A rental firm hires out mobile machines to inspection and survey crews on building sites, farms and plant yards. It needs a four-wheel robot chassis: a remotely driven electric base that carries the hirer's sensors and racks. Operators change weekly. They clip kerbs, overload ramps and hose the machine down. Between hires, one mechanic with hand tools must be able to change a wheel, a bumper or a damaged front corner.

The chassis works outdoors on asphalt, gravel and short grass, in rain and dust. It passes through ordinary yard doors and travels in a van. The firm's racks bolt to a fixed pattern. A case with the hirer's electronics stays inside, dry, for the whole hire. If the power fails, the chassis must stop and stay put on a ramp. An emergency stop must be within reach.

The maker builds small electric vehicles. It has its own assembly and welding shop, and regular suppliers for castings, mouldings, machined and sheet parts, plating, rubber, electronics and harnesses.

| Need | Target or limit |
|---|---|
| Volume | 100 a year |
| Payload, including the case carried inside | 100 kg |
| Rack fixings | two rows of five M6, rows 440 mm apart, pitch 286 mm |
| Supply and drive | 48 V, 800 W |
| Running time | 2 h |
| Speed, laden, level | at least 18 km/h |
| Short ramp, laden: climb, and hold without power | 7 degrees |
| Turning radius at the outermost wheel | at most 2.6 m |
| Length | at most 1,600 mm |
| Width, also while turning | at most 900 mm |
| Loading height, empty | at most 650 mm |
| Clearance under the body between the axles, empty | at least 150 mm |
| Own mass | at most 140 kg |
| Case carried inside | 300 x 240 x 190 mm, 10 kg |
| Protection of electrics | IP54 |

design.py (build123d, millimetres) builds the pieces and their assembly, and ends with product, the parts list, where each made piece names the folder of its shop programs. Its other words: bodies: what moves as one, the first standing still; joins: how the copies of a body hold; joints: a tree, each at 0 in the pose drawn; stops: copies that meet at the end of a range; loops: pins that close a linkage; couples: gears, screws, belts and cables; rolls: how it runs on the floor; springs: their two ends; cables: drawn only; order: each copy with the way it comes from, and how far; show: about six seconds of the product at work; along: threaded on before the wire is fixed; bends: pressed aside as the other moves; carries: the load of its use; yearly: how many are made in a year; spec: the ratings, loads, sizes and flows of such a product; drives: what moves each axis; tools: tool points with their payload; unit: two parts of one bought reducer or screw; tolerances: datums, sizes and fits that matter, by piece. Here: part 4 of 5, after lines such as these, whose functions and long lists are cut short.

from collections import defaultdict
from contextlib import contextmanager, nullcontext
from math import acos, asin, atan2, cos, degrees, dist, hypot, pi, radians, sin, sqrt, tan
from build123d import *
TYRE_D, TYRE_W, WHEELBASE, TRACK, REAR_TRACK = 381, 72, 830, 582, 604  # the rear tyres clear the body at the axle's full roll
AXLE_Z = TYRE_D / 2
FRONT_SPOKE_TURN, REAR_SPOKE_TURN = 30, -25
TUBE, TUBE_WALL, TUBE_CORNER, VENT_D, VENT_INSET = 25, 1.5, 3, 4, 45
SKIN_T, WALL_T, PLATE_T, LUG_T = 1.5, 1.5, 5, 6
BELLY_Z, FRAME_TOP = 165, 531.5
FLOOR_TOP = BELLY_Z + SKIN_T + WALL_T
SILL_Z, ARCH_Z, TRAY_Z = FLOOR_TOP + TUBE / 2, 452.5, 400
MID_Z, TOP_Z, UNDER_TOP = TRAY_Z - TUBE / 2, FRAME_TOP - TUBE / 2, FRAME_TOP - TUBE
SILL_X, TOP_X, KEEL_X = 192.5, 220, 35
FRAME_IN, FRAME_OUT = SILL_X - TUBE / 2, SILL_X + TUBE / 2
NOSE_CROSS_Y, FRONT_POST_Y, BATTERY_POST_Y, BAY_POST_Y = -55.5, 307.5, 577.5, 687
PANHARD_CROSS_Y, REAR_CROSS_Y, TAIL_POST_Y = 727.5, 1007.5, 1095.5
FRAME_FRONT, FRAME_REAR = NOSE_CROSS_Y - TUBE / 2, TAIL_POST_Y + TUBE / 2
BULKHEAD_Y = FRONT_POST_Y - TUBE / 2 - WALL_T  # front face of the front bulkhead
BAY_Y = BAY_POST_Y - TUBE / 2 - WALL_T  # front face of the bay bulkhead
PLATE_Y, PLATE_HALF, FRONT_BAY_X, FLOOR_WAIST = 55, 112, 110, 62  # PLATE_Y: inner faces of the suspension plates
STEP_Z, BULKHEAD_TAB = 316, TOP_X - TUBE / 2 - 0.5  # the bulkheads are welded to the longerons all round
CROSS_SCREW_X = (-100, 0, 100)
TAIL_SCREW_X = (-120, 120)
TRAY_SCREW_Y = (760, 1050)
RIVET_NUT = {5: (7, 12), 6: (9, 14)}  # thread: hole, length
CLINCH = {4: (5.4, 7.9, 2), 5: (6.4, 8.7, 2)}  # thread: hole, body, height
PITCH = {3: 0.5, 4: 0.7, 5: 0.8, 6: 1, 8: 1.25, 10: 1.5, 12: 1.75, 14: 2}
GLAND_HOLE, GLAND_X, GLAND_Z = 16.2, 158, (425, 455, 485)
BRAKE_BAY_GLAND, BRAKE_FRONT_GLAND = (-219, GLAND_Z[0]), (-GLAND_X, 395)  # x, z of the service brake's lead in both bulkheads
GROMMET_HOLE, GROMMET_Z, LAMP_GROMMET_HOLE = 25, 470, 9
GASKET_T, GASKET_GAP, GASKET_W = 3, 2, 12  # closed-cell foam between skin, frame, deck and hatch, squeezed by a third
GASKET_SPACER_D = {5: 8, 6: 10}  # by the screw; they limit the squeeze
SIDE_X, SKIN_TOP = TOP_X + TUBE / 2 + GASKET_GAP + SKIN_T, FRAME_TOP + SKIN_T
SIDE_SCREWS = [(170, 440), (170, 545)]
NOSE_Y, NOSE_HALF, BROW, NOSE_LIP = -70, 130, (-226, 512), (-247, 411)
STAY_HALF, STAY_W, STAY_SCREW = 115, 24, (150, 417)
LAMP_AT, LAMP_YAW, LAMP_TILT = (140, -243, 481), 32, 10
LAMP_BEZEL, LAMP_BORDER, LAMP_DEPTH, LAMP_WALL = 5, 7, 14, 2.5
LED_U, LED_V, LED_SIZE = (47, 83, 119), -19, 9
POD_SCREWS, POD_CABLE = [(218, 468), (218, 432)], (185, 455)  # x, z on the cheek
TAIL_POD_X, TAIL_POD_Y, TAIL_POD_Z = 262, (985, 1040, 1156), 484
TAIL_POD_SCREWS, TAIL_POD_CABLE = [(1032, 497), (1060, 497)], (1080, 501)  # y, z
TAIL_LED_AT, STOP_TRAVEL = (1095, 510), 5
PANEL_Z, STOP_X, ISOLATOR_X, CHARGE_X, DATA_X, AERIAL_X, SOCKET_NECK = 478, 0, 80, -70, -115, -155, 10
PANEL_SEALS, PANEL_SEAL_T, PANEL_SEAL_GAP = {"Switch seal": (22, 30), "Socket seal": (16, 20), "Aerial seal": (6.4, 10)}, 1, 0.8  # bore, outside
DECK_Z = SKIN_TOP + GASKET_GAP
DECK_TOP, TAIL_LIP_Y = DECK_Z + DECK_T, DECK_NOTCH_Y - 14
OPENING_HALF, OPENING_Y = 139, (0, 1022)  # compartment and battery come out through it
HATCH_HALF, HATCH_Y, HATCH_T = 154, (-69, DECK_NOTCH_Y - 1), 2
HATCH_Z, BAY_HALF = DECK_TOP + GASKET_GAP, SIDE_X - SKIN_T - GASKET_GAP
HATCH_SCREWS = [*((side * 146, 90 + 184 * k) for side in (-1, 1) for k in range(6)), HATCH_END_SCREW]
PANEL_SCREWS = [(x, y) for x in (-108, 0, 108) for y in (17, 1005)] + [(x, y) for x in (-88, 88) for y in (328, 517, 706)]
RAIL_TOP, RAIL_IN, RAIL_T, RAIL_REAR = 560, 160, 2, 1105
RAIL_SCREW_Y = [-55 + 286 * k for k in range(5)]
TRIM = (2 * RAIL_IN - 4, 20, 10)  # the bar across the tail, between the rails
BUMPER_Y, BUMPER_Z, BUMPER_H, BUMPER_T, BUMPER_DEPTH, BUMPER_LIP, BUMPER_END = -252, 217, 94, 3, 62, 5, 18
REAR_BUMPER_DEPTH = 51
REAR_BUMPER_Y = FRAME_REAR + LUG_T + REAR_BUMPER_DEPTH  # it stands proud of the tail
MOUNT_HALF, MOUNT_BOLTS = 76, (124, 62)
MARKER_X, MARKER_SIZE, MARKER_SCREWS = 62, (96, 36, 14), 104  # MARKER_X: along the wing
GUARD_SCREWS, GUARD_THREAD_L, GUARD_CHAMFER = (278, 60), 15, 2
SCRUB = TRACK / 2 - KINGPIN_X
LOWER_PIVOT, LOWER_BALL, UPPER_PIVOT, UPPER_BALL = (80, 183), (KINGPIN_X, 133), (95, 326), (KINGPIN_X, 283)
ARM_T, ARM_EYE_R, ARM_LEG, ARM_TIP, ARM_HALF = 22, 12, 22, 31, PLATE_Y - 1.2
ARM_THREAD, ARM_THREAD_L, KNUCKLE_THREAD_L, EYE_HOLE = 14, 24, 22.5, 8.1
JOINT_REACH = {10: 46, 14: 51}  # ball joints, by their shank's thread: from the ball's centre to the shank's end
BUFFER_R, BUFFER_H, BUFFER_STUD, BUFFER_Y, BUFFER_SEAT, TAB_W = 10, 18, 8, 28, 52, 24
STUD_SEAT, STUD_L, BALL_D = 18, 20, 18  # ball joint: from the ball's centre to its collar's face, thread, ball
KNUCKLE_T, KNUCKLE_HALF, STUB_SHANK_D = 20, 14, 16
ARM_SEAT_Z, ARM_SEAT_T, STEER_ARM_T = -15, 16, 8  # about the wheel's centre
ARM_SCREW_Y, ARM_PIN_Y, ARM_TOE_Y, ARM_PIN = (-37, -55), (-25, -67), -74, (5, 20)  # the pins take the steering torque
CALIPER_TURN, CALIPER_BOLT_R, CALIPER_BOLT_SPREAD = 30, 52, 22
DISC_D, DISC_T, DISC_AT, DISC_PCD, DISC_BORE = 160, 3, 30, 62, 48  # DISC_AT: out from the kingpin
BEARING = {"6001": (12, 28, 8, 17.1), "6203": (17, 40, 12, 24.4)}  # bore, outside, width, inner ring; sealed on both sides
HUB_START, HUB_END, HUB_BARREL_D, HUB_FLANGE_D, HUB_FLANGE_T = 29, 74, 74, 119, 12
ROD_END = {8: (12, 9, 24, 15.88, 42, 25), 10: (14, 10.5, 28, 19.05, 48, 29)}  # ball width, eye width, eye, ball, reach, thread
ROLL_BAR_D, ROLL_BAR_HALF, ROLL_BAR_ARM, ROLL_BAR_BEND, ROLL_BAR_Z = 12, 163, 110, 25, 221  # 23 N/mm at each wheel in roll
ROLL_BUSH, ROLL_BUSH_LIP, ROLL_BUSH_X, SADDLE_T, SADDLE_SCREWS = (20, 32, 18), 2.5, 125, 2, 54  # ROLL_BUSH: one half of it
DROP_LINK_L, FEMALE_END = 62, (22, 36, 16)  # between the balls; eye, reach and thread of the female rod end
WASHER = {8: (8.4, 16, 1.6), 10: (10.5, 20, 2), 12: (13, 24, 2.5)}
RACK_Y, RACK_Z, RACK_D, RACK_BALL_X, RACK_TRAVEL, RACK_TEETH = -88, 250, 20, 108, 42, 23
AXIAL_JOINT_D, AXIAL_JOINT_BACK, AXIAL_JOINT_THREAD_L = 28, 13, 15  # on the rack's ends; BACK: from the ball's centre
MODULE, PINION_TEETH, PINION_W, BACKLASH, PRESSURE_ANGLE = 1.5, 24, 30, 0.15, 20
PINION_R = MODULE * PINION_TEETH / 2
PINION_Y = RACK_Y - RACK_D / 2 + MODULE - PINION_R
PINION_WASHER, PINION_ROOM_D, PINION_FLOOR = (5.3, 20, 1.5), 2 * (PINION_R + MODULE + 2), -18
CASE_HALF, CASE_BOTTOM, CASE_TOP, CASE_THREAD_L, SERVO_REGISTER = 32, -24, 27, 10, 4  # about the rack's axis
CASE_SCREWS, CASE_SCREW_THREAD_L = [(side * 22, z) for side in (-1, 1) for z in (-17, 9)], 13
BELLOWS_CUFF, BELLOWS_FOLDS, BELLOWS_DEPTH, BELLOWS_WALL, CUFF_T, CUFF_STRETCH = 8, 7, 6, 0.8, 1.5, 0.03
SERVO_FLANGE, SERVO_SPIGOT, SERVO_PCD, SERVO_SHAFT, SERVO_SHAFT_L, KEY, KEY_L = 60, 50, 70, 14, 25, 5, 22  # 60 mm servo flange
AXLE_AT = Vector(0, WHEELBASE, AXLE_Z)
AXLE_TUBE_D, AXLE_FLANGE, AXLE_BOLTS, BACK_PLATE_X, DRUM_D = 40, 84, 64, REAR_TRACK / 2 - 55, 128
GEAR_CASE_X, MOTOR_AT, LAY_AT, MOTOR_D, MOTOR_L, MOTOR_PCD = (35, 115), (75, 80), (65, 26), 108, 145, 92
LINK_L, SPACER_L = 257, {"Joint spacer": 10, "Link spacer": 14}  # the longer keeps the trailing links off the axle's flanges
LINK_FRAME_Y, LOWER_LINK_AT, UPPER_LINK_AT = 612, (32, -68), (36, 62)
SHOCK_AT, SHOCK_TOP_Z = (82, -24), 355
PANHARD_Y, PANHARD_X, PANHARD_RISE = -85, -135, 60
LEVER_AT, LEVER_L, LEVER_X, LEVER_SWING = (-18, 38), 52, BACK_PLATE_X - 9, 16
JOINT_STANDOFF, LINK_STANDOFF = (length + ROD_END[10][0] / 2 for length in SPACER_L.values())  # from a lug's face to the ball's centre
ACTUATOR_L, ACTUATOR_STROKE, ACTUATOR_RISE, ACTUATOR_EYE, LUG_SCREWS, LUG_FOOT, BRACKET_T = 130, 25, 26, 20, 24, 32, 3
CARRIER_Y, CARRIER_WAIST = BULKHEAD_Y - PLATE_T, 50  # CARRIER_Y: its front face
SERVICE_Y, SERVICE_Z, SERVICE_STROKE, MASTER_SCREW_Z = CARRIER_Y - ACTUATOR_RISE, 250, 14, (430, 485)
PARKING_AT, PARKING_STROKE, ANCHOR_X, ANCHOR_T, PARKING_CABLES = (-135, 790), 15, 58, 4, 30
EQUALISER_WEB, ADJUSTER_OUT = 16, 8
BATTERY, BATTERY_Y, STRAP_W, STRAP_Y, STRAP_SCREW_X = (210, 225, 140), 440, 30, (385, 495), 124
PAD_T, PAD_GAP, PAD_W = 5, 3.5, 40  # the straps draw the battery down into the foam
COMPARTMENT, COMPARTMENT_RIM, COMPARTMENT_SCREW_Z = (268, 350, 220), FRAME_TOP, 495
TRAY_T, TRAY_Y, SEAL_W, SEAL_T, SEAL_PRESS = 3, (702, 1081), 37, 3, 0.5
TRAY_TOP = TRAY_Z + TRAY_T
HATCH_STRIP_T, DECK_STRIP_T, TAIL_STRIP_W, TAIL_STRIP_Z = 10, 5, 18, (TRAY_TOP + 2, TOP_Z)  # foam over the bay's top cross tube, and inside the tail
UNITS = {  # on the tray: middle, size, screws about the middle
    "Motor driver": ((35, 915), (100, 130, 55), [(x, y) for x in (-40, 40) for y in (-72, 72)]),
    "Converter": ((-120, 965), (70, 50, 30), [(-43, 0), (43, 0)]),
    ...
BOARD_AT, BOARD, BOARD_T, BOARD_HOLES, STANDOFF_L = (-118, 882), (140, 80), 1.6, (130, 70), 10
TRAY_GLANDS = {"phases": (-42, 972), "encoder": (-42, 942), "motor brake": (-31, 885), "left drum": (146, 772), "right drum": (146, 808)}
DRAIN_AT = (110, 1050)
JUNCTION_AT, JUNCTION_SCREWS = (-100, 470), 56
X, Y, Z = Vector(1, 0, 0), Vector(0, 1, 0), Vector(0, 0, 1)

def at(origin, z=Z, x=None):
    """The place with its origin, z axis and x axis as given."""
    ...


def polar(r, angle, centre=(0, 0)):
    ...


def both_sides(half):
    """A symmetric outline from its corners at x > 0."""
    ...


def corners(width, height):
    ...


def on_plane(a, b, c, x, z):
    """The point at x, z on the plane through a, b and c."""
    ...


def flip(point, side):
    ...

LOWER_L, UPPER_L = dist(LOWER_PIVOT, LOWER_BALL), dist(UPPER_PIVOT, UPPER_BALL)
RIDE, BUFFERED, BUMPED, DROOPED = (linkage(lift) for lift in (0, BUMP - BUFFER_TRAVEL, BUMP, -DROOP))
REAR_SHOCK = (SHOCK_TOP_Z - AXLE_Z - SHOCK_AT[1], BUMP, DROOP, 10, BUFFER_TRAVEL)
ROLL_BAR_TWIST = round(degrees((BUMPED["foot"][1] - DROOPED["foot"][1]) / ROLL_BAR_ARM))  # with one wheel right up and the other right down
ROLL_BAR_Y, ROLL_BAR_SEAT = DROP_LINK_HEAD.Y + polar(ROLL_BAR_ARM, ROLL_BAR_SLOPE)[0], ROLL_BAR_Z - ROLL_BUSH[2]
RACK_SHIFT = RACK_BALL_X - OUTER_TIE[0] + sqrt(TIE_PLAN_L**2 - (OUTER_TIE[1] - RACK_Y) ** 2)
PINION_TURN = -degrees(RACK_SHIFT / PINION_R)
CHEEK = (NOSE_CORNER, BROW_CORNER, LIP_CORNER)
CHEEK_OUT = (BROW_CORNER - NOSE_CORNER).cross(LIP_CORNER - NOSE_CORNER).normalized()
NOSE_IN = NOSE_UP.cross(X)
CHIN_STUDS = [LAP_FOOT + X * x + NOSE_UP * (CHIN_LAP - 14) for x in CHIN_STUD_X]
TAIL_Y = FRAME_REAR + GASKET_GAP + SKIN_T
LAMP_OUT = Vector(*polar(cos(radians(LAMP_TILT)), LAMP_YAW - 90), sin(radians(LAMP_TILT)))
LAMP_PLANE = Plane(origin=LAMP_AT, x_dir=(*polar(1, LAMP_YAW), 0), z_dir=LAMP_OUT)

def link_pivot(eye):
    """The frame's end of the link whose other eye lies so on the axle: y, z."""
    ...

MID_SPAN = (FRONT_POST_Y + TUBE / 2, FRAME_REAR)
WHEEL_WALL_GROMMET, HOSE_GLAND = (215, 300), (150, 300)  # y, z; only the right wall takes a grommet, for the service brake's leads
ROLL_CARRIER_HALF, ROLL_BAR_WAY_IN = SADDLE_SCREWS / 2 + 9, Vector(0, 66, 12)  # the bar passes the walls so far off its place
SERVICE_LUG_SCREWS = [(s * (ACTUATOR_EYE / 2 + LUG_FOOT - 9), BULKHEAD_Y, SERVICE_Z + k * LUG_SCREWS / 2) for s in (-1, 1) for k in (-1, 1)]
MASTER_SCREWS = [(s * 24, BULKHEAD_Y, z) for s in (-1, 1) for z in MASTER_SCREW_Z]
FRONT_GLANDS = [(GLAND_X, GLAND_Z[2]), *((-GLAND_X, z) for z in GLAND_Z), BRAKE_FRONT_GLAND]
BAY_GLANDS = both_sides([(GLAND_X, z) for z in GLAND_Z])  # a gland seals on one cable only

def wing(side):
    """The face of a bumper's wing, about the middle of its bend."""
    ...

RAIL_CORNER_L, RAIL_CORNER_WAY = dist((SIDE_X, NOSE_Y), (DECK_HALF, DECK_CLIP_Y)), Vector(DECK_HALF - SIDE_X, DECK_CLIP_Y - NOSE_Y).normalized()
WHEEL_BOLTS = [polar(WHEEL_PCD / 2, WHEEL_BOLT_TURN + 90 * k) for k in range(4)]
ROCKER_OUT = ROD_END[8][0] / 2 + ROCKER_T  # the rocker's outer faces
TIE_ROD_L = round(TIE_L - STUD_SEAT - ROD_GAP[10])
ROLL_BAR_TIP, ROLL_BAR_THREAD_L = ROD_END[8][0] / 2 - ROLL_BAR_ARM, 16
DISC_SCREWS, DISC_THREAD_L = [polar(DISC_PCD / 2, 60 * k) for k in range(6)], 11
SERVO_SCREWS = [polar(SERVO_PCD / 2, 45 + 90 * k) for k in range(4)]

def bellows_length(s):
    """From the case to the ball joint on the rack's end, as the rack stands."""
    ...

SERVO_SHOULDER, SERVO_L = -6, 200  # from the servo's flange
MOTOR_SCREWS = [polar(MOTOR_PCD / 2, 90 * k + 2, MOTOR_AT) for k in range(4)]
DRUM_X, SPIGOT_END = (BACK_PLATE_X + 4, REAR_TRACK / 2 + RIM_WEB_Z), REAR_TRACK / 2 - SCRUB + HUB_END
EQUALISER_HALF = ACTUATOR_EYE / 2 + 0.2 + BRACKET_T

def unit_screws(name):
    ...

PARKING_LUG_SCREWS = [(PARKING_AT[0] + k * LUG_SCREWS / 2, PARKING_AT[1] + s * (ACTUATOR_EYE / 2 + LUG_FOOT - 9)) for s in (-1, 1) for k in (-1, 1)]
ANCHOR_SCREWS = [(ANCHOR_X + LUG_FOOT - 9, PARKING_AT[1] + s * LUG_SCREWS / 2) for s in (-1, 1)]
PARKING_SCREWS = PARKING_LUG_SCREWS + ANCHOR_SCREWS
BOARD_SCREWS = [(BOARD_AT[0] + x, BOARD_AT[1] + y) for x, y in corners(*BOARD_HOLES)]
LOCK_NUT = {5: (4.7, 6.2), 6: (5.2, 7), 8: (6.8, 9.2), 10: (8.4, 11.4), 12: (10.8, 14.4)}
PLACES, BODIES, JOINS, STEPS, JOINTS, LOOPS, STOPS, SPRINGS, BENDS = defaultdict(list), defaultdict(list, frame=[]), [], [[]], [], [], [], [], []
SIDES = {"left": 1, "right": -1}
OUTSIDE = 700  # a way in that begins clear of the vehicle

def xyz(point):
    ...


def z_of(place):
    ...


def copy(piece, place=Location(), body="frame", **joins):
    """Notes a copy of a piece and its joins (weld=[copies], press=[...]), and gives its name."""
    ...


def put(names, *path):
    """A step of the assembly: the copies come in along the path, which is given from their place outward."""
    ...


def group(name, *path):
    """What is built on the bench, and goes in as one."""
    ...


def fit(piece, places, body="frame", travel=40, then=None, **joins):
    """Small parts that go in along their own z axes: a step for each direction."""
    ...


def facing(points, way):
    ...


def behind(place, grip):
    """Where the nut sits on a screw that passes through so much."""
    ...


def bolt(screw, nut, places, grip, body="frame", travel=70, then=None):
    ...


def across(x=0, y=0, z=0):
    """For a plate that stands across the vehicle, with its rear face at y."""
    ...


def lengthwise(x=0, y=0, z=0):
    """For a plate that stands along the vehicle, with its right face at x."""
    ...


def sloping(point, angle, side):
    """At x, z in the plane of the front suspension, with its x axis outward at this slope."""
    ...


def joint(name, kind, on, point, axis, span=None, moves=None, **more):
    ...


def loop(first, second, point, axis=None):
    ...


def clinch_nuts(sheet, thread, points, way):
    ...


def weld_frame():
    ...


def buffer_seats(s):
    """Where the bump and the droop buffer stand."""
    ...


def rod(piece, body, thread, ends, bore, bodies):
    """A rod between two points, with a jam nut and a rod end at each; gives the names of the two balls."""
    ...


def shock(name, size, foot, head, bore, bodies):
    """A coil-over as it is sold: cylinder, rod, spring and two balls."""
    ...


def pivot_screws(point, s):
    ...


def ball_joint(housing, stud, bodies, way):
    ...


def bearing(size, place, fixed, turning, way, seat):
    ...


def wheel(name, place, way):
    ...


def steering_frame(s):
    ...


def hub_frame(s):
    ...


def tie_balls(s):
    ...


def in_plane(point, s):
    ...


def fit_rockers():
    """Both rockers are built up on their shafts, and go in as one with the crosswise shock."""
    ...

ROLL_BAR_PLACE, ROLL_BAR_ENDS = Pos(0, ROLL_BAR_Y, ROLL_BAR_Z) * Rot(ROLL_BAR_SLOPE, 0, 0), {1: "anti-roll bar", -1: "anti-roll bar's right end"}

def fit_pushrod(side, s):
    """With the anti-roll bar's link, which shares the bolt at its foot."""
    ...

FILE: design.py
def fit_anti_roll_bar():
    """The crosswise shock only carries weight; this bar holds the front against roll"""
    seats = [Pos(s * ROLL_BUSH_X, ROLL_BAR_Y, ROLL_BAR_SEAT) for s in (1, -1)]
    fit("Roll bar bush", [seat * Pos(0, 0, ROLL_BUSH[2]) for seat in seats])
    bar = put(copy("Anti-roll bar", ROLL_BAR_PLACE, ROLL_BAR_ENDS[1]), Z * ROLL_BAR_WAY_IN.Z, Y * ROLL_BAR_WAY_IN.Y, -X * OUTSIDE)
    fit("Roll bar bush", [seat * Pos(0, 0, ROLL_BUSH[2]) * Rot(180, 0, 0) for seat in seats], travel=-40)
    fit("Roll bar saddle", seats, travel=60)
    bolt("Cap screw M6x16", "Lock nut M6", [seat * Pos(0, k * SADDLE_SCREWS / 2, SADDLE_T) for seat in seats for k in (1, -1)], SADDLE_T + PLATE_T)
    for s, body in ROLL_BAR_ENDS.items():
        fit("Cap screw M8x25", [ROLL_BAR_PLACE * at((s * ROLL_BAR_HALF, ROLL_BAR_TIP - ROD_END[8][0], 0), -Y)], body)
    joint(ROLL_BAR_ENDS[1], "hinge", "frame", ROLL_BAR_PLACE.position, X)
    joint("anti-roll bar's twist", "hinge", ROLL_BAR_ENDS[1], ROLL_BAR_PLACE.position, X, [-ROLL_BAR_TWIST, ROLL_BAR_TWIST], ROLL_BAR_ENDS[-1], flexes=bar)

def fit_front_corner(side, s):
    knuckle, hub, lower, upper = (f"{side} {part}" for part in ("knuckle", "front wheel", "lower wishbone", "upper wishbone"))
    steer, spin = steering_frame(s), hub_frame(s)
    outward = steer * at((0, 0, 0), X * s, Y)
    out, bones = z_of(outward), {}
    buffers = fit("Buffer", buffer_seats(s), travel=12)
    with group(f"{side} corner", Plane(sloping(LOWER_PIVOT, RIDE["lower"], s)).x_dir * 300):
        upright = put(copy("Knuckle", steer * lengthwise(), knuckle))
        fit("Stub axle", [outward], knuckle, 60)
        inner_face = outward * Pos(0, 0, -KNUCKLE_T / 2) * Rot(180, 0, 0)
        fit("Washer M12", [inner_face], knuckle)
        fit("Lock nut M12", [inner_face * Pos(0, 0, WASHER[12][2])], knuckle)
        arm = put(copy("Steering arm", steer * Pos(0, 0, ARM_SEAT_Z + STEER_ARM_T / 2) * Rot(0, 90 - 90 * s, 0), knuckle), Z * 120)
        fit("Spring pin", [steer * Pos(0, y, ARM_SEAT_Z + STEER_ARM_T) for y in ARM_PIN_Y], knuckle, 120, press=[upright, arm])
        fit("Cap screw M8x20", [steer * Pos(0, y, ARM_SEAT_Z + STEER_ARM_T) for y in ARM_SCREW_Y], knuckle, 120)
        with group(f"{side} hub", out * 120):
            shell = put(copy("Front hub", spin, hub))
            bearing("6203", spin * Pos(0, 0, HUB_START), knuckle, hub, -out, shell)
            fit("Hub spacer", [outward * Pos(0, 0, HUB_START + BEARING["6203"][2])], knuckle, 60)
            bearing("6203", spin * Pos(0, 0, HUB_END - BEARING["6203"][2]), knuckle, hub, out, shell)
            fit("Brake disc", [spin * Pos(0, 0, DISC_AT)], hub, -30)
            fit("Button screw M5x12", [spin * Pos(*p, DISC_AT) * Rot(180, 0, 0) for p in DISC_SCREWS], hub)
        fit("Washer M12", [outward * Pos(0, 0, HUB_END)], knuckle)
        fit("Lock nut M12", [outward * Pos(0, 0, HUB_END + WASHER[12][2])], knuckle)
        caliper = outward * Rot(0, 0, s * CALIPER_TURN)
        put(copy("Caliper", caliper, knuckle), Plane(caliper).x_dir * 100)
        fit("Hex bolt M8x30", [caliper * Pos(*polar(CALIPER_BOLT_R, k * CALIPER_BOLT_SPREAD), -KNUCKLE_T / 2) * Rot(180, 0, 0) for k in (1, -1)], knuckle, 50)
        for body, piece, pivot, slope, length, up in ((lower, "Lower wishbone", LOWER_PIVOT, RIDE["lower"], LOWER_L, 1), (upper, "Upper wishbone", UPPER_PIVOT, RIDE["upper"], UPPER_L, -1)):
            place = sloping(pivot, slope, s)
            tip, along = place * Pos(length, 0, 0), Plane(place).x_dir
            ball_joint(tip * Rot(90 - 90 * up, 0, 0), at(tip.position, Z * up), (body, knuckle), -Z * up)
            fit(f"Jam nut M{ARM_THREAD}", [at(tip.position - along * ARM_TIP, along, Y)], body, -30)
            with group(body, -along * 40):
                bones[body] = put(copy(piece, place, body))
                fit("Pivot bush", [at(place.position + Y * k * ARM_HALF, Y * k) for k in (1, -1)], body, 20, press=[bones[body]])
                fit("Pivot shaft", [at(place.position, Y)], travel=120)
            if body == lower:
                fit_pushrod(side, s)
    for pivot in (LOWER_PIVOT, UPPER_PIVOT):
        pivot_screws(pivot, s)
    screw = at(in_plane(RIDE["head"], s) - Y * ROCKER_OUT, -Y)
    fit("Cap screw M8x45", [screw], f"{side} rocker", 70)
    put(copy("Lock nut M8", behind(screw, 2 * ROCKER_OUT), f"{side} rocker"), Y * 20, -Z * 28, X * s * 60, Y * 200)
    droop, bump = (round(pose["lower"] - RIDE["lower"], 2) for pose in (DROOPED, BUMPED))
    joint(lower, "hinge", "frame", in_plane(LOWER_PIVOT, s), Y * -s, [droop, bump])
    joint(upper, "hinge", "frame", in_plane(UPPER_PIVOT, s), Y * -s)
    joint(knuckle, "ball", lower, in_plane(LOWER_BALL, s), Z)
    joint(hub, "hinge", knuckle, (outward * Pos(0, 0, SCRUB)).position, out * s)
    loop(upper, knuckle, in_plane(UPPER_BALL, s))
    STOPS.extend([{"joint": lower, "at": bump, "between": [bones[lower], buffers[0]]}, {"joint": lower, "at": droop, "between": [bones[upper], buffers[1]]}])
    BENDS.append([buffers[0], bones[lower]])


def fit_tie_rod(side, s):
    """The inner joint's stud turns in its ball, so the rod is turned to set the toe, and locked by its jam nut."""
    body, knuckle, (inner, outer) = f"{side} tie rod", f"{side} knuckle", tie_balls(s)
    way, root = (outer - inner).normalized(), at((s * CASE_HALF, RACK_Y, RACK_Z), X * s, -Y * s)
    end, up = inner + way * (STUD_SEAT + TIE_ROD_L), (Z - way * way.Z).normalized()
    cuffs = [root * Pos(0, 0, z) for z in (BELLOWS_CUFF / 2, bellows_length(s) - BELLOWS_CUFF / 2)]
    bellows = copy(f"{side.title()} bellows", root)
    put([bellows, copy("Bellows clamp", cuffs[0] * Rot(0, 0, 90 * s - 90)), copy("Bellows clamp", cuffs[1] * Rot(0, 0, 90 * s - 90), "rack")], X * s * 130)
    housing = put([copy("Axial joint housing", at(inner, X * s), "rack"), copy("Axial joint stud", at(inner, way), body)], X * s * 40)[0]
    put(copy("Tie rod", at(end - way * TIE_ROD_L / 2, way), body), way * 40)
    with group(f"{body} end", way * 40):
        put([copy("Tie rod joint housing", at(outer, -up, way), body), copy("Tie rod joint stud", at(outer, -Z, X), knuckle)])
        fit("Jam nut M10", [at(end, way)], body, -30)
    SPRINGS.append({"copy": bellows, "from": ["frame", xyz(root.position)], "to": ["rack", xyz(root.position + X * s * bellows_length(s))]})  # it folds and stretches
    joint(body, "ball", "rack", inner, way)
    loop(body, knuckle, outer)
    return housing


def fit_steering():
    case = Pos(0, PINION_Y, RACK_Z)
    flange = case * Pos(0, 0, CASE_TOP)
    shaft = flange * Rot(0, 0, PINION_TURN)
    ends = [round(-degrees((k * RACK_TRAVEL - RACK_SHIFT) / PINION_R), 2) for k in (1, -1)]
    joint("steering", "hinge", "frame", (0, PINION_Y, RACK_Z), Z, ends, "pinion")
    joint("rack", "slide", "frame", (RACK_SHIFT, RACK_Y, RACK_Z), X, [round(k * RACK_TRAVEL - RACK_SHIFT, 2) for k in (-1, 1)])
    with group("steering gear", Z * 45, -Y * 300):
        shell = put(copy("Steering case", case))
        bushes = fit("Rack bush", [at((s * CASE_HALF, RACK_Y, RACK_Z), X * s) for s in SIDES.values()], press=[shell])
        put(copy("Rack", at((RACK_SHIFT, RACK_Y, RACK_Z), X, -Z), "rack"), X * 200)
        with group("steering servo", Z * 60):
            put([copy("Steering servo", flange), copy("Servo shaft", shaft, "pinion")])
            fit("Key", [shaft * at((SERVO_SHAFT / 2 - 3, 0, SERVO_SHOULDER - SERVO_SHAFT_L / 2), X, Z)], "pinion")
            fit("Pinion", [shaft * Pos(0, 0, SERVO_SHOULDER - PINION_W)], "pinion", -40)
            end = behind(shaft, PINION_W - SERVO_SHOULDER)
            fit("Pinion washer", [end], "pinion")
            fit("Cap screw M5x16", [end * Pos(0, 0, PINION_WASHER[2])], "pinion")
        fit("Cap screw M5x16", [flange * Pos(*p, 8) for p in SERVO_SCREWS], travel=SERVO_L)
        for (side, s), bush in zip(SIDES.items(), bushes):
            STOPS.append({"joint": "rack", "at": round(-s * RACK_TRAVEL - RACK_SHIFT, 2), "between": [fit_tie_rod(side, s), bush]})
    fit("Cap screw M6x16", facing([(x, -PLATE_Y, RACK_Z + z) for x, z in CASE_SCREWS], Y), travel=200)
    for side, s in SIDES.items():
        fit("Lock nut M10", [at(tie_balls(s)[1] - Z * (STUD_SEAT + STEER_ARM_T), -Z)], f"{side} knuckle")


def link_joint(ball, toward, body, spacer, head_on_lug=False):
    """A bolt through a ball, a spacer and a lug that lies toward one side of the ball."""
    grip = ROD_END[10][0] + SPACER_L[spacer] + LUG_T
    on_ball = at(ball - toward * ROD_END[10][0] / 2, -toward)
    screw = "Hex bolt M10x50" if spacer == "Link spacer" else "Hex bolt M10x45"
    if head_on_lug:  # where the gear case stands in the bolt's way
        bolt(screw, "Lock nut M10", [behind(on_ball, grip)], grip, body, 52, Z * 200 if toward.X else -Z * 200)
    else:
        bolt(screw, "Lock nut M10", [on_ball], grip, body)


def link_spacer(ball, toward, body, spacer, way):
    put(copy(spacer, at(ball + toward * (ROD_END[10][0] / 2 + SPACER_L[spacer]), -toward), body), way * 400)


def on_axle(x, point):
    return AXLE_AT + Vector(x, *point)


def drum_frame(s):
    return at(AXLE_AT, X * s, Y) * Rot(0, 0, s * REAR_SPOKE_TURN)


def fit_rear_axle():
    body, centre = "rear axle", Pos(AXLE_AT)
    motor = at(on_axle(GEAR_CASE_X[0], MOTOR_AT), X, Y)
    inboard = FRAME_IN - LINK_STANDOFF
    links = [(name, Vector(s * inboard, *link_pivot(eye)), on_axle(s * inboard, eye), X * s, X * s, "Link spacer") for name, s, eye in
             (("upper link", 1, UPPER_LINK_AT), ("left lower link", 1, LOWER_LINK_AT), ("right lower link", -1, LOWER_LINK_AT))]
    links.append(("Panhard rod", on_axle(PANHARD_X + LINK_L, (PANHARD_Y, PANHARD_RISE)), on_axle(PANHARD_X, (PANHARD_Y, PANHARD_RISE)), -Y, Y, "Joint spacer"))
    for name, pivot, eye, *_ in links:
        joint(name, "ball", "frame", pivot, (eye - pivot).normalized())
    joint(body, "ball", "upper link", links[0][2], X)
    with group(body, -Z * 400):
        parts = [copy("Axle case", centre, body), copy("Axle differential", centre, "differential"),
                 copy("Axle lay shaft", Pos(on_axle(0, LAY_AT)), "lay shaft"), copy("Axle input pinion", Pos(on_axle(0, MOTOR_AT)), "motor shaft")]
        for side, s in SIDES.items():
            lever = on_axle(s * LEVER_X, LEVER_AT)
            parts += [copy(f"{side.title()} half shaft", drum_frame(s), f"{side} rear wheel"), copy("Brake drum", drum_frame(s), f"{side} rear wheel"),
                      copy(f"{side.title()} back plate", centre, body), copy("Brake lever", at(lever, X * s, -Y), f"{side} brake lever")]
            joint(f"{side} rear wheel", "hinge", body, on_axle(s * REAR_TRACK / 2, (0, 0)), X)
            joint(f"{side} brake lever", "hinge", body, lever, -X, [0, LEVER_SWING])
        put(parts)
        put([copy("Drive motor", motor, body), copy("Drive rotor", motor, "motor shaft"), copy("Motor brake", motor, body)], -X * 28, (Y + Z) * 200)
        fit("Cap screw M6x20", [behind(motor * Pos(*polar(MOTOR_PCD / 2, 90 * k + 2), 0), 9) for k in range(4)], body, 200)
        for side, s in SIDES.items():
            put(copy(f"{side.title()} axle bracket", centre * lengthwise(FRAME_IN) if s > 0 else centre, body), -Z * 200)
            fit("Hex bolt M8x16", facing([on_axle(s * (FRAME_IN + LUG_T), p) for p in corners(AXLE_BOLTS, AXLE_BOLTS)], X * s), body, 22)
        for name, pivot, eye, frame_lug, axle_lug, spacer in links:
            way = Z if eye.Z > AXLE_Z else -Z
            with group(name, way * 300):
                rod("Axle link", name, 10, (pivot, eye), frame_lug, ("frame", body))
            link_spacer(eye, axle_lug, body, spacer, way)
            link_joint(eye, axle_lug, body, spacer, name == "upper link")
    for name, point in (("differential", (0, 0)), ("lay shaft", LAY_AT), ("motor shaft", MOTOR_AT)):
        joint(name, "hinge", body, on_axle(sum(GEAR_CASE_X) / 2, point), X)
    for name, pivot, eye, frame_lug, _, spacer in links:
        link_spacer(pivot, frame_lug, "frame", spacer, -Z)
        link_joint(pivot, frame_lug, "frame", spacer, name == "Panhard rod")
        if name != "upper link":
            loop(name, body, eye)
    for side, s in SIDES.items():
        foot = on_axle(s * (FRAME_IN + LUG_T + JOINT_STANDOFF), SHOCK_AT)
        head = foot + Z * REAR_SHOCK[0]
        link_spacer(foot, -X * s, body, "Joint spacer", Y)
        link_spacer(head, -X * s, "frame", "Joint spacer", Y)
        put(shock(f"{side} shock", REAR_SHOCK, foot, head, X, (body, "frame")), Y * 300)
        link_joint(foot, -X * s, body, "Joint spacer")
        link_joint(head, -X * s, "frame", "Joint spacer")
        joint(f"{side} shock eye", "ball", body, foot, Z, moves=f"{side} shock cylinder")
        loop(f"{side} shock rod", "frame", head)


def actuator(name, place, extended=0, turned=0):
    """With its two lugs, which stand on the face at x = ACTUATOR_RISE."""
    parts = put([copy("Actuator housing", place), copy("Actuator rod", place * Pos(0, 0, extended) * Rot(0, 0, turned), name)])
    lugs = [place * at((ACTUATOR_RISE, k * ACTUATOR_EYE / 2, 0), -X, Y * k) for k in (1, -1)]
    for lug in lugs:
        put(copy("Actuator lug", lug), Plane(lug).x_dir * 30)
    bolt("Cap screw M6x35", "Lock nut M6", [place * at((0, ACTUATOR_EYE / 2 + BRACKET_T, 0), Y)], ACTUATOR_EYE + 2 * BRACKET_T)
    return parts


def fit_service_brake():
    place = at((0, SERVICE_Y, SERVICE_Z), Z, Y)
    put(copy("Brake carrier", across(0, BULKHEAD_Y)), -Y * 40, Z * OUTSIDE)
    with group("service brake", -Y * 40, Z * OUTSIDE):
        actuator("service brake", place)
        put([copy("Master cylinder", place), copy("Master piston", place, "service brake")], Z * 40)
        bolt("Cap screw M6x35", "Lock nut M6", [place * at((0, ACTUATOR_EYE / 2 + 3, ACTUATOR_L), Y)], ACTUATOR_EYE + 6, "service brake")
    fit("Button screw M5x12", facing([(x, CARRIER_Y - BRACKET_T, z) for x, _, z in SERVICE_LUG_SCREWS], -Y), travel=100)
    fit("Cap screw M5x16", facing([(x, CARRIER_Y - 5, z) for x, _, z in MASTER_SCREWS], -Y), travel=100)
    joint("service brake", "slide", "frame", place.position + Z * ACTUATOR_L, Z, [0, SERVICE_STROKE])


def glands(places, panel, then=None):
    fit("Gland", places)
    fit("Gland nut", [behind(place, panel) for place in places], then=then)


def fit_electrics():
    glands(facing([(x, BULKHEAD_Y, z) for x, z in FRONT_GLANDS], -Y), WALL_T, Z * 200)
    glands(facing([(x, BAY_Y + WALL_T, z) for x, z in BAY_GLANDS], Y), WALL_T, Z * 200)
    glands([at((BRAKE_BAY_GLAND[0], BAY_Y + WALL_T, BRAKE_BAY_GLAND[1]), Y)], WALL_T, -X * 200)
    fit("Plate grommet", facing([(s * GLAND_X, -PLATE_Y - PLATE_T, GROMMET_Z) for s in (1, -1)], -Y))
    fit("Wall grommet", [at((-FRONT_BAY_X, *WHEEL_WALL_GROMMET), -X)])
    glands([at((s * FRONT_BAY_X, *HOSE_GLAND), X * s) for s in (1, -1)], WALL_T, Z * 200)
    box = across(JUNCTION_AT[0], -PLATE_Y - PLATE_T, JUNCTION_AT[1])
    fit("Junction box", [box], travel=100)
    fit("Button screw M4x8", [box * Pos(0, k * JUNCTION_SCREWS / 2, 3) for k in (1, -1)])
    with group("tray", Z * 13, X * OUTSIDE):
        tray = put(copy("Tray", Pos(0, 0, TRAY_Z)))
        clinch_nuts(tray, 4, [(*p, TRAY_Z) for name in UNITS for p in unit_screws(name)], -Z)
        clinch_nuts(tray, 5, [(*p, TRAY_Z) for p in PARKING_SCREWS], -Z)
        fit("Standoff", [Pos(*p, TRAY_Z) for p in BOARD_SCREWS], travel=-20, press=[tray])
        glands([Pos(*p, TRAY_TOP) for p in TRAY_GLANDS.values()], TRAY_T)
        drain = at((*DRAIN_AT, TRAY_Z), -Z)
        fit("Drain plug", [drain])
        fit("Gland nut", [behind(drain, TRAY_T)])
        for name, (middle, *_) in UNITS.items():
            fit(name, [Pos(*middle, TRAY_TOP)], travel=100)
        fit("Button screw M4x10", [Pos(*p, TRAY_TOP + 3) for name in UNITS for p in unit_screws(name)], travel=100)
        with group("control board", Z * 100):
            board = put(copy("Control board", Pos(*BOARD_AT, TRAY_Z + STANDOFF_L)))
            fit("Capacitor pack", [Pos(*BOARD_AT, TRAY_Z + STANDOFF_L + BOARD_T)], glue=[board])  # and soldered
        fit("Cap screw M3x8", [Pos(*p, TRAY_Z + STANDOFF_L + BOARD_T) for p in BOARD_SCREWS], travel=100)
        place = at((*PARKING_AT, TRAY_TOP + ACTUATOR_RISE), X, -Z)
        eye = place.position + X * (ACTUATOR_L + ACTUATOR_STROKE)
        with group("parking brake", Z * 100):
            actuator("parking brake", place, ACTUATOR_STROKE, 90)
            put(copy("Equaliser", Pos(eye), "equaliser"), X * 40)
            bolt("Cap screw M6x35", "Lock nut M6", [Pos(eye + Z * EQUALISER_HALF)], 2 * EQUALISER_HALF, "equaliser")
        fit("Cable anchor", [Pos(ANCHOR_X, PARKING_AT[1], TRAY_TOP)], travel=100)
        fit("Button screw M5x10", [Pos(*p, TRAY_TOP + BRACKET_T) for p in PARKING_LUG_SCREWS] + [Pos(*p, TRAY_TOP + ANCHOR_T) for p in ANCHOR_SCREWS], travel=100)
        for k in (1, -1):
            seat = at((ANCHOR_X + ANCHOR_T, eye.Y + k * PARKING_CABLES / 2, eye.Z), X)
            with group(f"cable adjuster {k}", X * 25):
                put(copy("Cable adjuster", seat * Pos(0, 0, ADJUSTER_OUT)))
                fit("Jam nut M8", [seat], travel=-30)
    put(copy("Bay seal", Pos(0, BAY_Y + WALL_T, TRAY_TOP), glue=[tray]), Y * 30, X * OUTSIDE)
    put(copy("Bay seal", Pos(0, FRAME_REAR, TRAY_TOP) * Rot(0, 0, 180), glue=[tray]), Z * 30, -Y * 30, X * OUTSIDE)
    fit("Button screw M5x12", [Pos(*p, TRAY_TOP) for p in both_sides([(SILL_X, y) for y in TRAY_SCREW_Y])], travel=200)
    joint("parking brake", "slide", "frame", eye, -X, [0, PARKING_STROKE])
    joint("equaliser", "hinge", "parking brake", eye, Z, slack=True)
    fit("Battery pad", [Pos(0, y, FLOOR_TOP) for y in STRAP_Y], travel=OUTSIDE, glue=["Floor-1"])
    fit("Battery", [Pos(0, BATTERY_Y, FLOOR_TOP + PAD_GAP)], travel=OUTSIDE)
    fit("Battery strap", [Pos(0, y, FLOOR_TOP) for y in STRAP_Y], travel=OUTSIDE)
    fit("Button screw M5x8", [Pos(*p, FLOOR_TOP + BRACKET_T) for p in both_sides([(STRAP_SCREW_X, y) for y in STRAP_Y])], travel=OUTSIDE)
    with group("compartment", Z * 300):
        floor = put(copy("Compartment"))
        for s in (1, -1):
            put(copy("Compartment side", lengthwise(s * (COMPARTMENT[0] + 3 * SKIN_T) / 2 - SKIN_T / 2, MID_SPAN[0] + COMPARTMENT[1] / 2 + SKIN_T, STEP_Z), weld=[floor]), X * s * 30)
    fit("Button screw M5x12", facing([(x, MID_SPAN[0] + SKIN_T, TOP_Z) for x in CROSS_SCREW_X], Y))
    fit("Button screw M5x8", facing([(x, BAY_Y - SKIN_T, COMPARTMENT_SCREW_Z) for x in CROSS_SCREW_X], -Y))


def fit_nose():
    with group("nose", -Y * 400):
        nose = put(copy("Nose"))
        studs = facing(CHIN_STUDS, NOSE_IN)
        fit("Weld stud", studs, weld=[nose])
        fit("Lamp grommet", [at(flip(on_plane(*CHEEK, *POD_CABLE), s), flip(CHEEK_OUT, s)) for s in (1, -1)])
        put(copy("Chin"), NOSE_IN * 14, -Z * 200)
        for side, s in SIDES.items():
            out, lamp = flip(CHEEK_OUT, s), flip(LAMP_OUT, s)
            strip = at(flip(LAMP_PLANE.from_local_coords((LED_U[1], LED_V, -LAMP_DEPTH - LAMP_WALL)), s), lamp, flip(LAMP_PLANE.x_dir, s))
            with group(f"{side} headlamp", out * 100):
                pod = put(copy(f"{side.title()} lamp pod"))
                with group(f"{side} reflector", lamp * 60):
                    housing = put(copy(f"{side.title()} lamp housing", at(flip(LAMP_AT, s), lamp, flip(LAMP_PLANE.x_dir, s) * s), glue=[pod]))
                    fit("LED strip", [strip], travel=-30, glue=[housing])
            fit("Tapping screw", facing([flip(on_plane(*CHEEK, *p), s) - out * SKIN_T for p in POD_SCREWS], -out))
        with group("nose stay", NOSE_IN * 14, Y * 200):
            stay = put(copy("Nose stay"))
            clinch_nuts(stay, 5, [(x, -PLATE_Y - PLATE_T - BRACKET_T, z) for x, z in both_sides([STAY_SCREW])], -Y)
        fit("Lock nut M5", [stud * Pos(0, 0, SKIN_T + BRACKET_T) for stud in studs])
    fit("Button screw M5x12", [Pos(x, NOSE_CROSS_Y, SKIN_TOP) for x in CROSS_SCREW_X if x] + facing([(x, -PLATE_Y, z) for x, z in both_sides([STAY_SCREW])], Y))


def fit_tail():
    def panel(x, out=0):
        return at((x, TAIL_Y + out, PANEL_Z), Y, X)

    with group("tail", Y * 300):
        tail = put(copy("Tail"))
        put(copy("Tail ledge", weld=[tail]), Y * 30)
        fit("Tail strip", [across(0, TAIL_Y - SKIN_T, z) for z in TAIL_STRIP_Z], glue=[tail])
        fit("Switch seal", [panel(STOP_X)])
        put([copy("Stop button body", panel(STOP_X, PANEL_SEAL_GAP)), copy("Stop button head", panel(STOP_X, PANEL_SEAL_GAP), "stop button")], Y * 40)
        fit("Stop contacts", [panel(STOP_X)], travel=-40)
        for piece, x, seal, nut in (("Isolator", ISOLATOR_X, "Switch seal", "Isolator nut"), ("Charge socket", CHARGE_X, "Socket seal", "Socket nut"),
                                    ("Data socket", DATA_X, "Socket seal", "Socket nut")):
            fit(seal, [behind(panel(x), SKIN_T)])
            fit(piece, [panel(x, -PANEL_SEAL_GAP)], travel=-50)
            fit(nut, [panel(x)])
        fit("Socket cap", [panel(x, SOCKET_NECK - PANEL_SEAL_GAP) for x in (CHARGE_X, DATA_X)])
        fit("Aerial seal", [panel(AERIAL_X)])
        fit("Aerial", [panel(AERIAL_X, PANEL_SEAL_GAP)])
        fit("Aerial nut", [behind(panel(AERIAL_X), SKIN_T)])
    put([copy("Gasket spacer M5", at((x, FRAME_REAR, MID_Z), Y)) for x in TAIL_SCREW_X], -Z * 300)
    fit("Button screw M5x12", facing([(x, TAIL_Y, MID_Z) for x in TAIL_SCREW_X], Y))
    fit("Tail trim", [Pos(0, TAIL_POST_Y, SKIN_TOP)])
    fit("Button screw M5x20", [Pos(x, TAIL_POST_Y, SKIN_TOP + TRIM[2]) for x in CROSS_SCREW_X])
    joint("stop button", "slide", "frame", panel(STOP_X).position, -Y, [0, STOP_TRAVEL], holds_by=["Stop button head-1", "Stop button body-1"])


def fit_sides():
    for side, s in SIDES.items():
        with group(f"{side} side", X * s * 300):
            panel = put(copy(f"{side.title()} side"))
            put(copy("Side gasket", lengthwise(s * (SIDE_X - SKIN_T - GASKET_T / 2)), glue=[panel]), -X * s * 40)
            fit("Lamp grommet", [at((s * SIDE_X, *TAIL_POD_CABLE), X * s)])
            pod = put(copy(f"{side.title()} tail pod", glue=[panel]), X * s * 40)  # bedded in polyurethane sealant
            fit("Tapping screw", facing([(s * (SIDE_X - SKIN_T), *p) for p in TAIL_POD_SCREWS], -X * s))
            fit("Tail LED", [at((s * (TAIL_POD_X - 10), *TAIL_LED_AT), X * s, Y)], glue=[pod])
            put(copy("Tail lens", lengthwise(s * (TAIL_POD_X - 1)), glue=[pod]), X * s * 30)
    fit("Button screw M5x8", facing([(*p, BELLY_Z) for p in both_sides(SIDE_SCREWS)], -Z))

def fit_deck():
    rail_screws = both_sides([(TOP_X, y) for y in RAIL_SCREW_Y])
    fit("Deck strip", [Pos(s * (OPENING_HALF + TOP_X - TUBE / 2) / 2, BAY_POST_Y, FRAME_TOP) for s in (1, -1)], glue=["Top cross tube-2"])
    with group("deck", Z * 100):
        deck = put(copy("Deck", Pos(0, 0, DECK_Z)))
        clinch_nuts(deck, 4, [(*p, DECK_Z) for p in HATCH_SCREWS], -Z)
        fit("Deck gasket", [Pos(0, 0, DECK_Z - GASKET_T)], travel=-40, glue=[deck])
        fit("Gasket spacer M6", [Pos(*p, SKIN_TOP) for p in rail_screws], travel=-40)
        fit("Gasket spacer M5", [Pos(0, NOSE_CROSS_Y, SKIN_TOP)], travel=-40)
    fit("Rail spacer", [Pos(*p, DECK_TOP) for p in rail_screws])
    for side, s in SIDES.items():
        with group(f"{side} rail", Z * 100):
            rail = put(copy(f"{side.title()} rail"))
            along = flip(RAIL_CORNER_WAY, s)
            put(copy("Rail corner", at((s * (SIDE_X - RAIL_T / 2), NOSE_Y + RAIL_T / 2, DECK_TOP), along.cross(Z), along), weld=[rail]), -Z * 30)
    fit("Button screw M6x40", [Pos(*p, RAIL_TOP) for p in rail_screws], travel=60)
    fit("Hatch gasket", [Pos(0, 0, DECK_TOP)], glue=[deck])
    fit("Gasket spacer M5", [Pos(*p, DECK_TOP) for p in (*HATCH_SCREWS, (0, NOSE_CROSS_Y))])
    with group("hatch", Z * 100):
        panel = put(copy("Hatch panel", Pos(0, 0, HATCH_Z - HATCH_T)))
        clinch_nuts(panel, 4, [(*p, HATCH_Z - HATCH_T) for p in PANEL_SCREWS], -Z)
        fit("Hatch strip", [Pos(0, 0, HATCH_Z - HATCH_T - HATCH_STRIP_T)], travel=-40, glue=[panel])
        fit("Hatch", [Pos(0, 0, HATCH_Z)], glue=[panel])  # polyurethane sealant, round the window and the slots
        fit("Button screw M4x8", [Pos(*p, HATCH_Z + HATCH_T) for p in PANEL_SCREWS])
    fit("Button screw M4x10", [Pos(*p, HATCH_Z + HATCH_T) for p in HATCH_SCREWS])
    fit("Button screw M5x20", [Pos(0, NOSE_CROSS_Y, HATCH_Z + HATCH_T)])


def marker(s):
    return across(0, BUMPER_Y, BUMPER_Z) * Location(wing(s)) * Pos(s * MARKER_X, 0, 0)


def fit_bumper(end, y, depth, out):
    place, h = at((0, y, BUMPER_Z), out, Z.cross(out)), BUMPER_H / 2
    with group(f"{end.lower()} bumper", out * 200):
        face = put(copy(f"{end} bumper face", place))
        flanges = [put(copy(f"{end} bumper flange", place * at((0, k * (h + BUMPER_T / 2) + BUMPER_T / 2, 0), -Y, X), weld=[face]), Z * k * 30) for k in (1, -1)]
        put(copy("Bumper back plate", place * Pos(0, 0, -depth), weld=flanges), -out * 30)
        if end == "Front":
            lamp_screws = [marker(s) * Pos(k * MARKER_SCREWS / 2, 0, 0) for s in (1, -1) for k in (1, -1)]
            fit("Clinch nut M4", [behind(screw, BUMPER_T) for screw in lamp_screws], press=[face])
            fit("Bumper lamp", [marker(s) for s in (1, -1)])
            fit("Button screw M4x10", [screw * Pos(0, 0, 3) for screw in lamp_screws])
            fit("Guard", [place], travel=60)
            fit("Button screw M6x16", [behind(place * Pos(*p, 0), BUMPER_T) for p in corners(*GUARD_SCREWS)], travel=70)
    for s in (1, -1):
        fit("Hex bolt M8x16", [behind(place * Pos(s * MOUNT_BOLTS[0] / 2, k * MOUNT_BOLTS[1] / 2, 0), depth + LUG_T) for k in (1, -1)], travel=18, then=Plane(place).x_dir * s * 400)


weld_frame()
fit_rockers()
for side_name, side_sign in SIDES.items():
    fit_front_corner(side_name, side_sign)
fit_anti_roll_bar()
fit_steering()
fit_rear_axle()
fit_service_brake()
fit_electrics()
fit_nose()
fit_tail()
fit_sides()
fit_deck()
fit_bumper("Front", BUMPER_Y, BUMPER_DEPTH, -Y)
fit_bumper("Rear", REAR_BUMPER_Y, REAR_BUMPER_DEPTH, Y)
for side_name, side_sign in SIDES.items():
    wheel(f"{side_name} front wheel", hub_frame(side_sign) * Pos(0, 0, SCRUB), z_of(hub_frame(side_sign)))
    wheel(f"{side_name} rear wheel", drum_frame(side_sign) * Pos(0, 0, REAR_TRACK / 2), X * side_sign)


# ================================================================ the list of pieces
STEEL, FRAME_STEEL, TOUGH_STEEL = "mild steel S235", "structural steel S355", "alloy steel 42CrMo4"  # the last is bought quenched and tempered, 30 HRC
ALLOY, SHEET_ALLOY = "aluminium 6061-T6", "aluminium 5052-H32"
BLACK, SILVER, ZINC = "#161718 paint", "#d4d6d8 paint", "zinc steel"
MADE = [  # material, finish, pieces
    (FRAME_STEEL, BLACK, ["Sill", "Keel", "Cross tube", "Tail cross tube", "Top cross tube", "Drilled cross tube", "Mid longeron", "Top longeron", "Arch tube",
                          "Front post", "Battery post", "Bay post", "Bumper hanger", "Front plate", "Rear plate", "Bump tab", "Droop tab", "Link plate", "Shock lug",
                          "Panhard plate", "Roll bar carrier", "Mount plate", "Bumper back plate", "Left axle bracket", "Right axle bracket"]),
    (STEEL, BLACK, ["Floor", "Wheel wall", "Front bulkhead", "Battery bulkhead", "Bay bulkhead", "Front bumper face", "Rear bumper face",
                    "Front bumper flange", "Rear bumper flange"]),
    (SHEET_ALLOY, BLACK, ["Left side", "Right side", "Nose", "Tail", "Tail ledge", "Battery strap"]),
    (SHEET_ALLOY, "#c8101e paint", ["Chin"]),
    (SHEET_ALLOY, SILVER, ["Deck", "Hatch", "Left rail", "Right rail", "Rail corner"]),
    (SHEET_ALLOY, "#0b0b0c paint", ["Hatch panel"]),
    (SHEET_ALLOY, "aluminium", ["Tray", "Compartment", "Compartment side", "Nose stay", "Brake carrier"]),
    (ALLOY, SILVER, ["Guard", "Tail trim"]),
    (ALLOY, "aluminium", ["Lower wishbone", "Upper wishbone", "Rocker plate"]),
    (ALLOY, "black anodised aluminium", ["Steering case", "Front hub"]),
    (FRAME_STEEL, ZINC, ["Lashing bracket", "Actuator lug", "Cable anchor", "Equaliser"]),
    (TOUGH_STEEL, ZINC, ["Steering arm", "Stub axle", "Rack", "Pinion"]),
    (TOUGH_STEEL, "black zinc steel", ["Knuckle"]),
    (TOUGH_STEEL, "chrome", ["Pivot shaft"]),
    ("spring steel", BLACK, ["Anti-roll bar"]),
    ("phosphor bronze", "bronze", ["Rack bush"]),
    ("steel C45", "black zinc steel", ["Pushrod", "Axle link"]),
    ("steel C45", "yellow zinc steel", ["Tie rod"]),
    ("stainless steel 303", "stainless steel", ["Rocker inner spacer", "Rocker outer spacer", "Hub spacer", "Joint spacer", "Link spacer"]),
    ("stainless steel 420", "stainless steel", ["Brake disc"]),
    ("rubber EPDM", "black rubber", ["Bay seal"]),
    ("foam", "black rubber", ["Deck gasket", "Hatch gasket", "Side gasket", "Hatch strip", "Deck strip", "Tail strip", "Battery pad"]),  # closed-cell EPDM, self-adhesive
    ("PA12", BLACK, ["Left lamp pod", "Right lamp pod", "Left tail pod", "Right tail pod"]),
    ("PA12", "#f2f2f0 paint", ["Left lamp housing", "Right lamp housing"]),
    ("acrylic", "#e8e8e4 plastic", ["Tail lens"]),
    ("FR4", "green plastic", ["Control board"]),
]
STANDARD = {  # screws and ball studs in metal without a lock nut go in with medium thread lock
    **{f"Button screw {size}": f"ISO7380 {size}" for size in ("M4x8", "M4x10", "M5x8", "M5x10", "M5x12", "M5x20", "M6x16", "M6x40")},
    **{f"Cap screw {size}": f"ISO4762 {size}" for size in ("M3x8", "M5x16", "M6x16", "M6x20", "M6x35", "M8x20", "M8x25", "M8x45", "M8x70")},
    **{f"Hex bolt {size}": f"ISO4017 {size}" for size in ("M8x16", "M8x30", "M10x25", "M10x45", "M10x50")},
    **{f"Lock nut M{d}": f"ISO7040 M{d}" for d in LOCK_NUT},
    **{f"Jam nut M{d}": f"ISO4035 M{d}" for d in (*ROD_END, ARM_THREAD)},
    **{f"Washer M{d}": f"ISO7089 M{d}" for d in WASHER},
    **{f"Clinch nut M{d}": f"CLINCH M{d}" for d in CLINCH},
    **{f"Bearing {size} {ring} ring": f"BEARING {size}" for size in BEARING for ring in ("inner", "outer")},
    "Standoff": f"STANDOFF M3x{STANDOFF_L}",
    "Tapping screw": "TAPPING 4.2x13",
}


def male(d, start, end, pitch=None):
    start, end = [xyz((0, 0, p) if isinstance(p, (int, float)) else p) for p in (start, end)]
    return {"male": True, "d": d, "pitch": pitch or PITCH[d], "from": start, "to": end}


def female(*thread):
    return male(*thread) | {"male": False}


def bought(name, material, finish, grams, *threads):
    return {"bought": name, "material": material, "finish": finish, "grams": grams, **({"threads": list(threads)} if threads else {})}


AXLE = "differential gearbox axle 1:10, two helical stages, oil bath, 6204 wheel bearings, lip seals, 118 mm drum brakes"
MOTOR = ("brushless DC motor 48 V 800 W, 3000 rpm, 2.5 Nm, Hall sensors, 1024-line encoder and thermistor, "
         "with spring-applied brake 8 Nm, 12 V 25 W, and hand release, IP54")
SERVO = "integrated servo motor 48 V 100 W with holding brake, planetary reducer 50:1, absolute encoder and CAN, torque limited to 30 Nm, IP65"
ACTUATOR = f"electric linear actuator 12 V, 700 N, 15 mm/s, stroke {ACTUATOR_STROKE}, self-locking, with potentiometer, limit switches and overload cut-off, IP65"
MASTER = "brake master cylinder, 12.7 mm bore, with reservoir, two outlets and pressure sensor 100 bar, 5 V"
WHEEL = "airless scooter wheel 15 inch: cellular rubber tyre on a 10 inch cast rim, 4 x 100"
BELLOWS = "steering rack bellows, cuffs 28, 30 to 120 long, rubber CR, with two ear clamps"
AXIAL_JOINT = "axial ball joint, shank M10, stud M10, 18 mm ball, sealed, 30 degrees each way"
FEMALE_ROD_END = "female rod end M8, right-hand, bore 8, 10 kN"
STOP = "emergency stop button 22 mm, 40 mm head, twist release"
BALL_JOINTS = {"Tie rod": (10, 62), "Wishbone": (ARM_THREAD, 88)}  # thread of the shank, grams of the housing
JOINT = "angle ball joint, shank M{}, stud M10, 18 mm ball, sealed, 30 degrees each way"
# The springs are drawn as the empty chassis loads them; their seats are screwed up until it stands level. Their soft rate reaches on to full droop, where they still press.
SHOCKS = {"Front": "coil-over shock absorber 175 mm, progressive SiCr spring 30 to 40 N/mm, 128 free, with ball eyes",
          "Rear": "coil-over shock absorber 190 mm, progressive SiCr spring 10 to 28 N/mm, 143 free, with ball eyes and bump rubber"}
PLASTIC = ("PA6", "black plastic")
BOUGHT = {
    "Rim": bought(WHEEL, "aluminium A356", "aluminium", 1700) | {"inside": BLACK},
    "Tyre": bought(WHEEL, "rubber NR", "black rubber", 3300),
    "Axle case": bought(AXLE, "aluminium A380", "#2a2b2c paint", 3700, *[female(6, (GEAR_CASE_X[0], *p), (GEAR_CASE_X[0] + 13, *p)) for p in MOTOR_SCREWS],
                        *[female(8, (s * FRAME_IN, *p), (s * (FRAME_IN - 8), *p)) for s in (1, -1) for p in corners(AXLE_BOLTS, AXLE_BOLTS)]),
    "Axle differential": bought(AXLE, "steel", "steel", 1300),
    "Axle lay shaft": bought(AXLE, "steel", "steel", 620),
    "Axle input pinion": bought(AXLE, "steel", "steel", 130),
    "Left half shaft": bought(AXLE, "steel", "steel", 650),
    "Right half shaft": bought(AXLE, "steel", "steel", 1020),
    "Brake drum": bought(AXLE, "cast iron", "#2a2b2c paint", 1050, *[female(10, (*p, DRUM_X[1]), (*p, DRUM_X[1] - HUB_FLANGE_T)) for p in WHEEL_BOLTS]),
    "Left back plate": bought(AXLE, "aluminium A380", "#2a2b2c paint", 380),
    "Right back plate": bought(AXLE, "aluminium A380", "#2a2b2c paint", 380),
    "Brake lever": bought(AXLE, "steel", ZINC, 60),
    "Drive motor": bought(MOTOR, "aluminium A380", "#2a2b2c paint", 2900),
    "Drive rotor": bought(MOTOR, "steel", "steel", 1300),
    "Motor brake": bought(MOTOR, "steel", "#2a2b2c paint", 1600),
    "Steering servo": bought(SERVO, "aluminium A380", "black paint", 2100),
    "Servo shaft": bought(SERVO, "steel", "steel", 100, female(5, SERVO_SHOULDER - SERVO_SHAFT_L, SERVO_SHOULDER - SERVO_SHAFT_L + 13)),
    "Actuator housing": bought(ACTUATOR, "aluminium A380", "aluminium", 673),
    "Actuator rod": bought(ACTUATOR, "stainless steel 304", "stainless steel", 217),
    "Master cylinder": bought(MASTER, "aluminium A356", "aluminium", 220),
    "Master piston": bought(MASTER, "steel", ZINC, 45),
    "Caliper": bought("hydraulic brake caliper, two pistons, for a 160 x 3 disc", "aluminium A356", "black paint", 210,
                      *[female(8, (*p, KNUCKLE_T / 2), (*p, KNUCKLE_T / 2 + 12)) for p in (polar(CALIPER_BOLT_R, s * CALIPER_BOLT_SPREAD) for s in (-1, 1))]),
    **{f"{end} shock {part}": bought(name, material, finish, grams) for end, name in SHOCKS.items() for part, material, finish, grams in
       (("cylinder", "steel", "black paint", 210), ("rod", "steel", "chrome", 110), ("spring", "spring steel", "black paint", 230), ("ball", "steel", "steel", 12))},
    "Rear shock bump rubber": bought(SHOCKS["Rear"], "TPU", "black rubber", 7),
    "Axial joint housing": bought(AXIAL_JOINT, "steel", ZINC, 68, male(10, -AXIAL_JOINT_BACK, -AXIAL_JOINT_BACK - AXIAL_JOINT_THREAD_L)),
    "Axial joint stud": bought(AXIAL_JOINT, "steel", ZINC, 44, male(10, STUD_SEAT, STUD_SEAT + STUD_L)),
    **{f"{side.title()} bellows": bought(BELLOWS, "rubber CR", "black rubber", 17) for side in SIDES},
    "Bellows clamp": bought(BELLOWS, "stainless steel 304", "stainless steel", 3),
    **{f"{use} joint housing": bought(JOINT.format(d), "steel", ZINC, grams, male(d, (-18, 0, 0), (-JOINT_REACH[d], 0, 0))) for use, (d, grams) in BALL_JOINTS.items()},
    **{f"{use} joint stud": bought(JOINT.format(d), "steel", ZINC, 44, male(10, STUD_SEAT, STUD_SEAT + STUD_L)) for use, (d, _) in BALL_JOINTS.items()},
    "Rod end M8": bought("rod end M8, male, right-hand, bore 8, 10 kN", "steel", ZINC, 21.7, male(8, -17, -42)),
    "Rod end ball M8": bought("rod end M8, male, right-hand, bore 8, 10 kN", "steel", "steel", 10.3),
    "Female rod end M8": bought(FEMALE_ROD_END, "steel", ZINC, 32.7, female(8, -FEMALE_END[1], FEMALE_END[2] - FEMALE_END[1])),
    "Female rod end ball M8": bought(FEMALE_ROD_END, "steel", "steel", 10.3),
    "Rod end M10": bought("rod end M10, male, right-hand, bore 10, 14 kN", "steel", ZINC, 37.1, male(10, -19, -48)),
    "Rod end ball M10": bought("rod end M10, male, right-hand, bore 10, 14 kN", "steel", "steel", 16.9),
    "Pivot bush": bought("flanged composite bush 12 x 14 x 12, flange 20", "steel", "bronze", 4.9),
    "Roll bar bush": bought("half bush for a 12 mm anti-roll bar, polyurethane 90 Shore A", "TPU", "black rubber", 14),
    "Roll bar saddle": bought("saddle for an anti-roll bar's bush 32 x 36, pressed steel, zinc-plated", "steel", ZINC, 47),
    "Spring pin": bought("slotted spring pin ISO 8752 5 x 20, heavy duty, 17.54 kN", "spring steel", "blackened steel", 1.8),
    "Cable adjuster": bought("Bowden cable adjuster M8 x 20, for 5 mm sheath", "steel", ZINC, 10, male(8, 0, -20)),
    "Buffer": bought("polyurethane buffer 20 x 18, domed, 90 Shore A, stud M6 x 8", "TPU", "black rubber", 10, male(6, 0, -BUFFER_STUD)),
    "Key": bought("parallel key DIN6885 A 5 x 5 x 22, steel C45", "steel", "steel", 4.1),
    "Pinion washer": bought("penny washer 5.3 x 20 x 1.5", "steel", ZINC, 3.4),
    "Weld stud": bought("weld stud M5 x 12, ISO 13918 PT, aluminium AlMg3", SHEET_ALLOY, "aluminium", 0.7, male(5, 2, 12)),
    "Rail spacer": bought("aluminium round spacer M6 x 20, plain, outside 12", ALLOY, "aluminium", 4.4),
    **{f"Gasket spacer M{d}": bought(f"aluminium round spacer M{d} x {GASKET_GAP}, plain, outside {outside}", ALLOY, "aluminium", d / 20) for d, outside in GASKET_SPACER_D.items()},
    **{f"Rivet nut M{d}": bought(f"rivet nut M{d}, small countersunk head, steel", "steel", ZINC, d * d / 14, female(d, 0, -length)) for d, (_, length) in RIVET_NUT.items()},
    "Battery": bought("lithium battery 48 V 30 Ah with management system, protection and thermistor, 60 A, IP65", "ABS", "#27486e plastic", 10000),
    "Motor driver": bought("brushless motor driver 48 V, 25 A rated, 60 A peak, settable battery current limit, encoder and thermistor inputs, CAN", ALLOY, "black paint", 750),
    "Converter": bought("DC converter 48 V to 12 V, 15 A, fused, potted", "aluminium A380", "aluminium", 260),
    "Contactor": bought("DC contactor 48 V 100 A, coil 12 V 0.4 A, with precharge", *PLASTIC, 190),
    "Fuse holder": bought("MIDI fuse holder with fuse 60 A 58 V", *PLASTIC, 55),
    "Fuse block": bought("covered fuse block with minus bar, three separate ways, blade fuses 58 V: 7.5 A each", *PLASTIC, 70),
    "Charge diode": bought("blocking diode module 100 V 15 A, potted", "aluminium A380", "black paint", 25),
    "Capacitor pack": bought("supercapacitor pack 13.5 V 5 F, five balanced cells in series, for soldering", *PLASTIC, 45),
    "Receiver": bought("radio receiver 2.4 GHz, 5 V, SBUS", "ABS", "black plastic", 15),
    "Junction box": bought("sealed lamp junction block, 12 V 10 A, four outlets", *PLASTIC, 40),
    "Stop button body": bought(STOP, "PA6", "yellow plastic", 14, male(22, -1, -13, 1.5)),
    "Stop button head": bought(STOP, "PA6", "red plastic", 12),
    "Stop contacts": bought("contact block 2 NC 10 A with 22 mm collar", *PLASTIC, 30, female(22, -SKIN_T, -SKIN_T - 14, 1.5)),
    "Isolator": bought("battery isolator switch 48 V 100 A with key, 22 mm neck", "PA6", "red plastic", 95, male(22, -SKIN_T, 12, 1.5)),
    "Isolator nut": bought("panel nut M22 x 1.5", *PLASTIC, 2, female(22, 0, 5, 1.5)),
    "Charge socket": bought("charging socket, 2 recessed female contacts, 58 V 10 A, 16 mm neck, IP67", *PLASTIC, 8, male(16, -SKIN_T, SOCKET_NECK, 1)),
    "Data socket": bought("GX16 panel socket, 4 pins, CAN", "zinc", "chrome", 10, male(16, -SKIN_T, SOCKET_NECK, 1)),
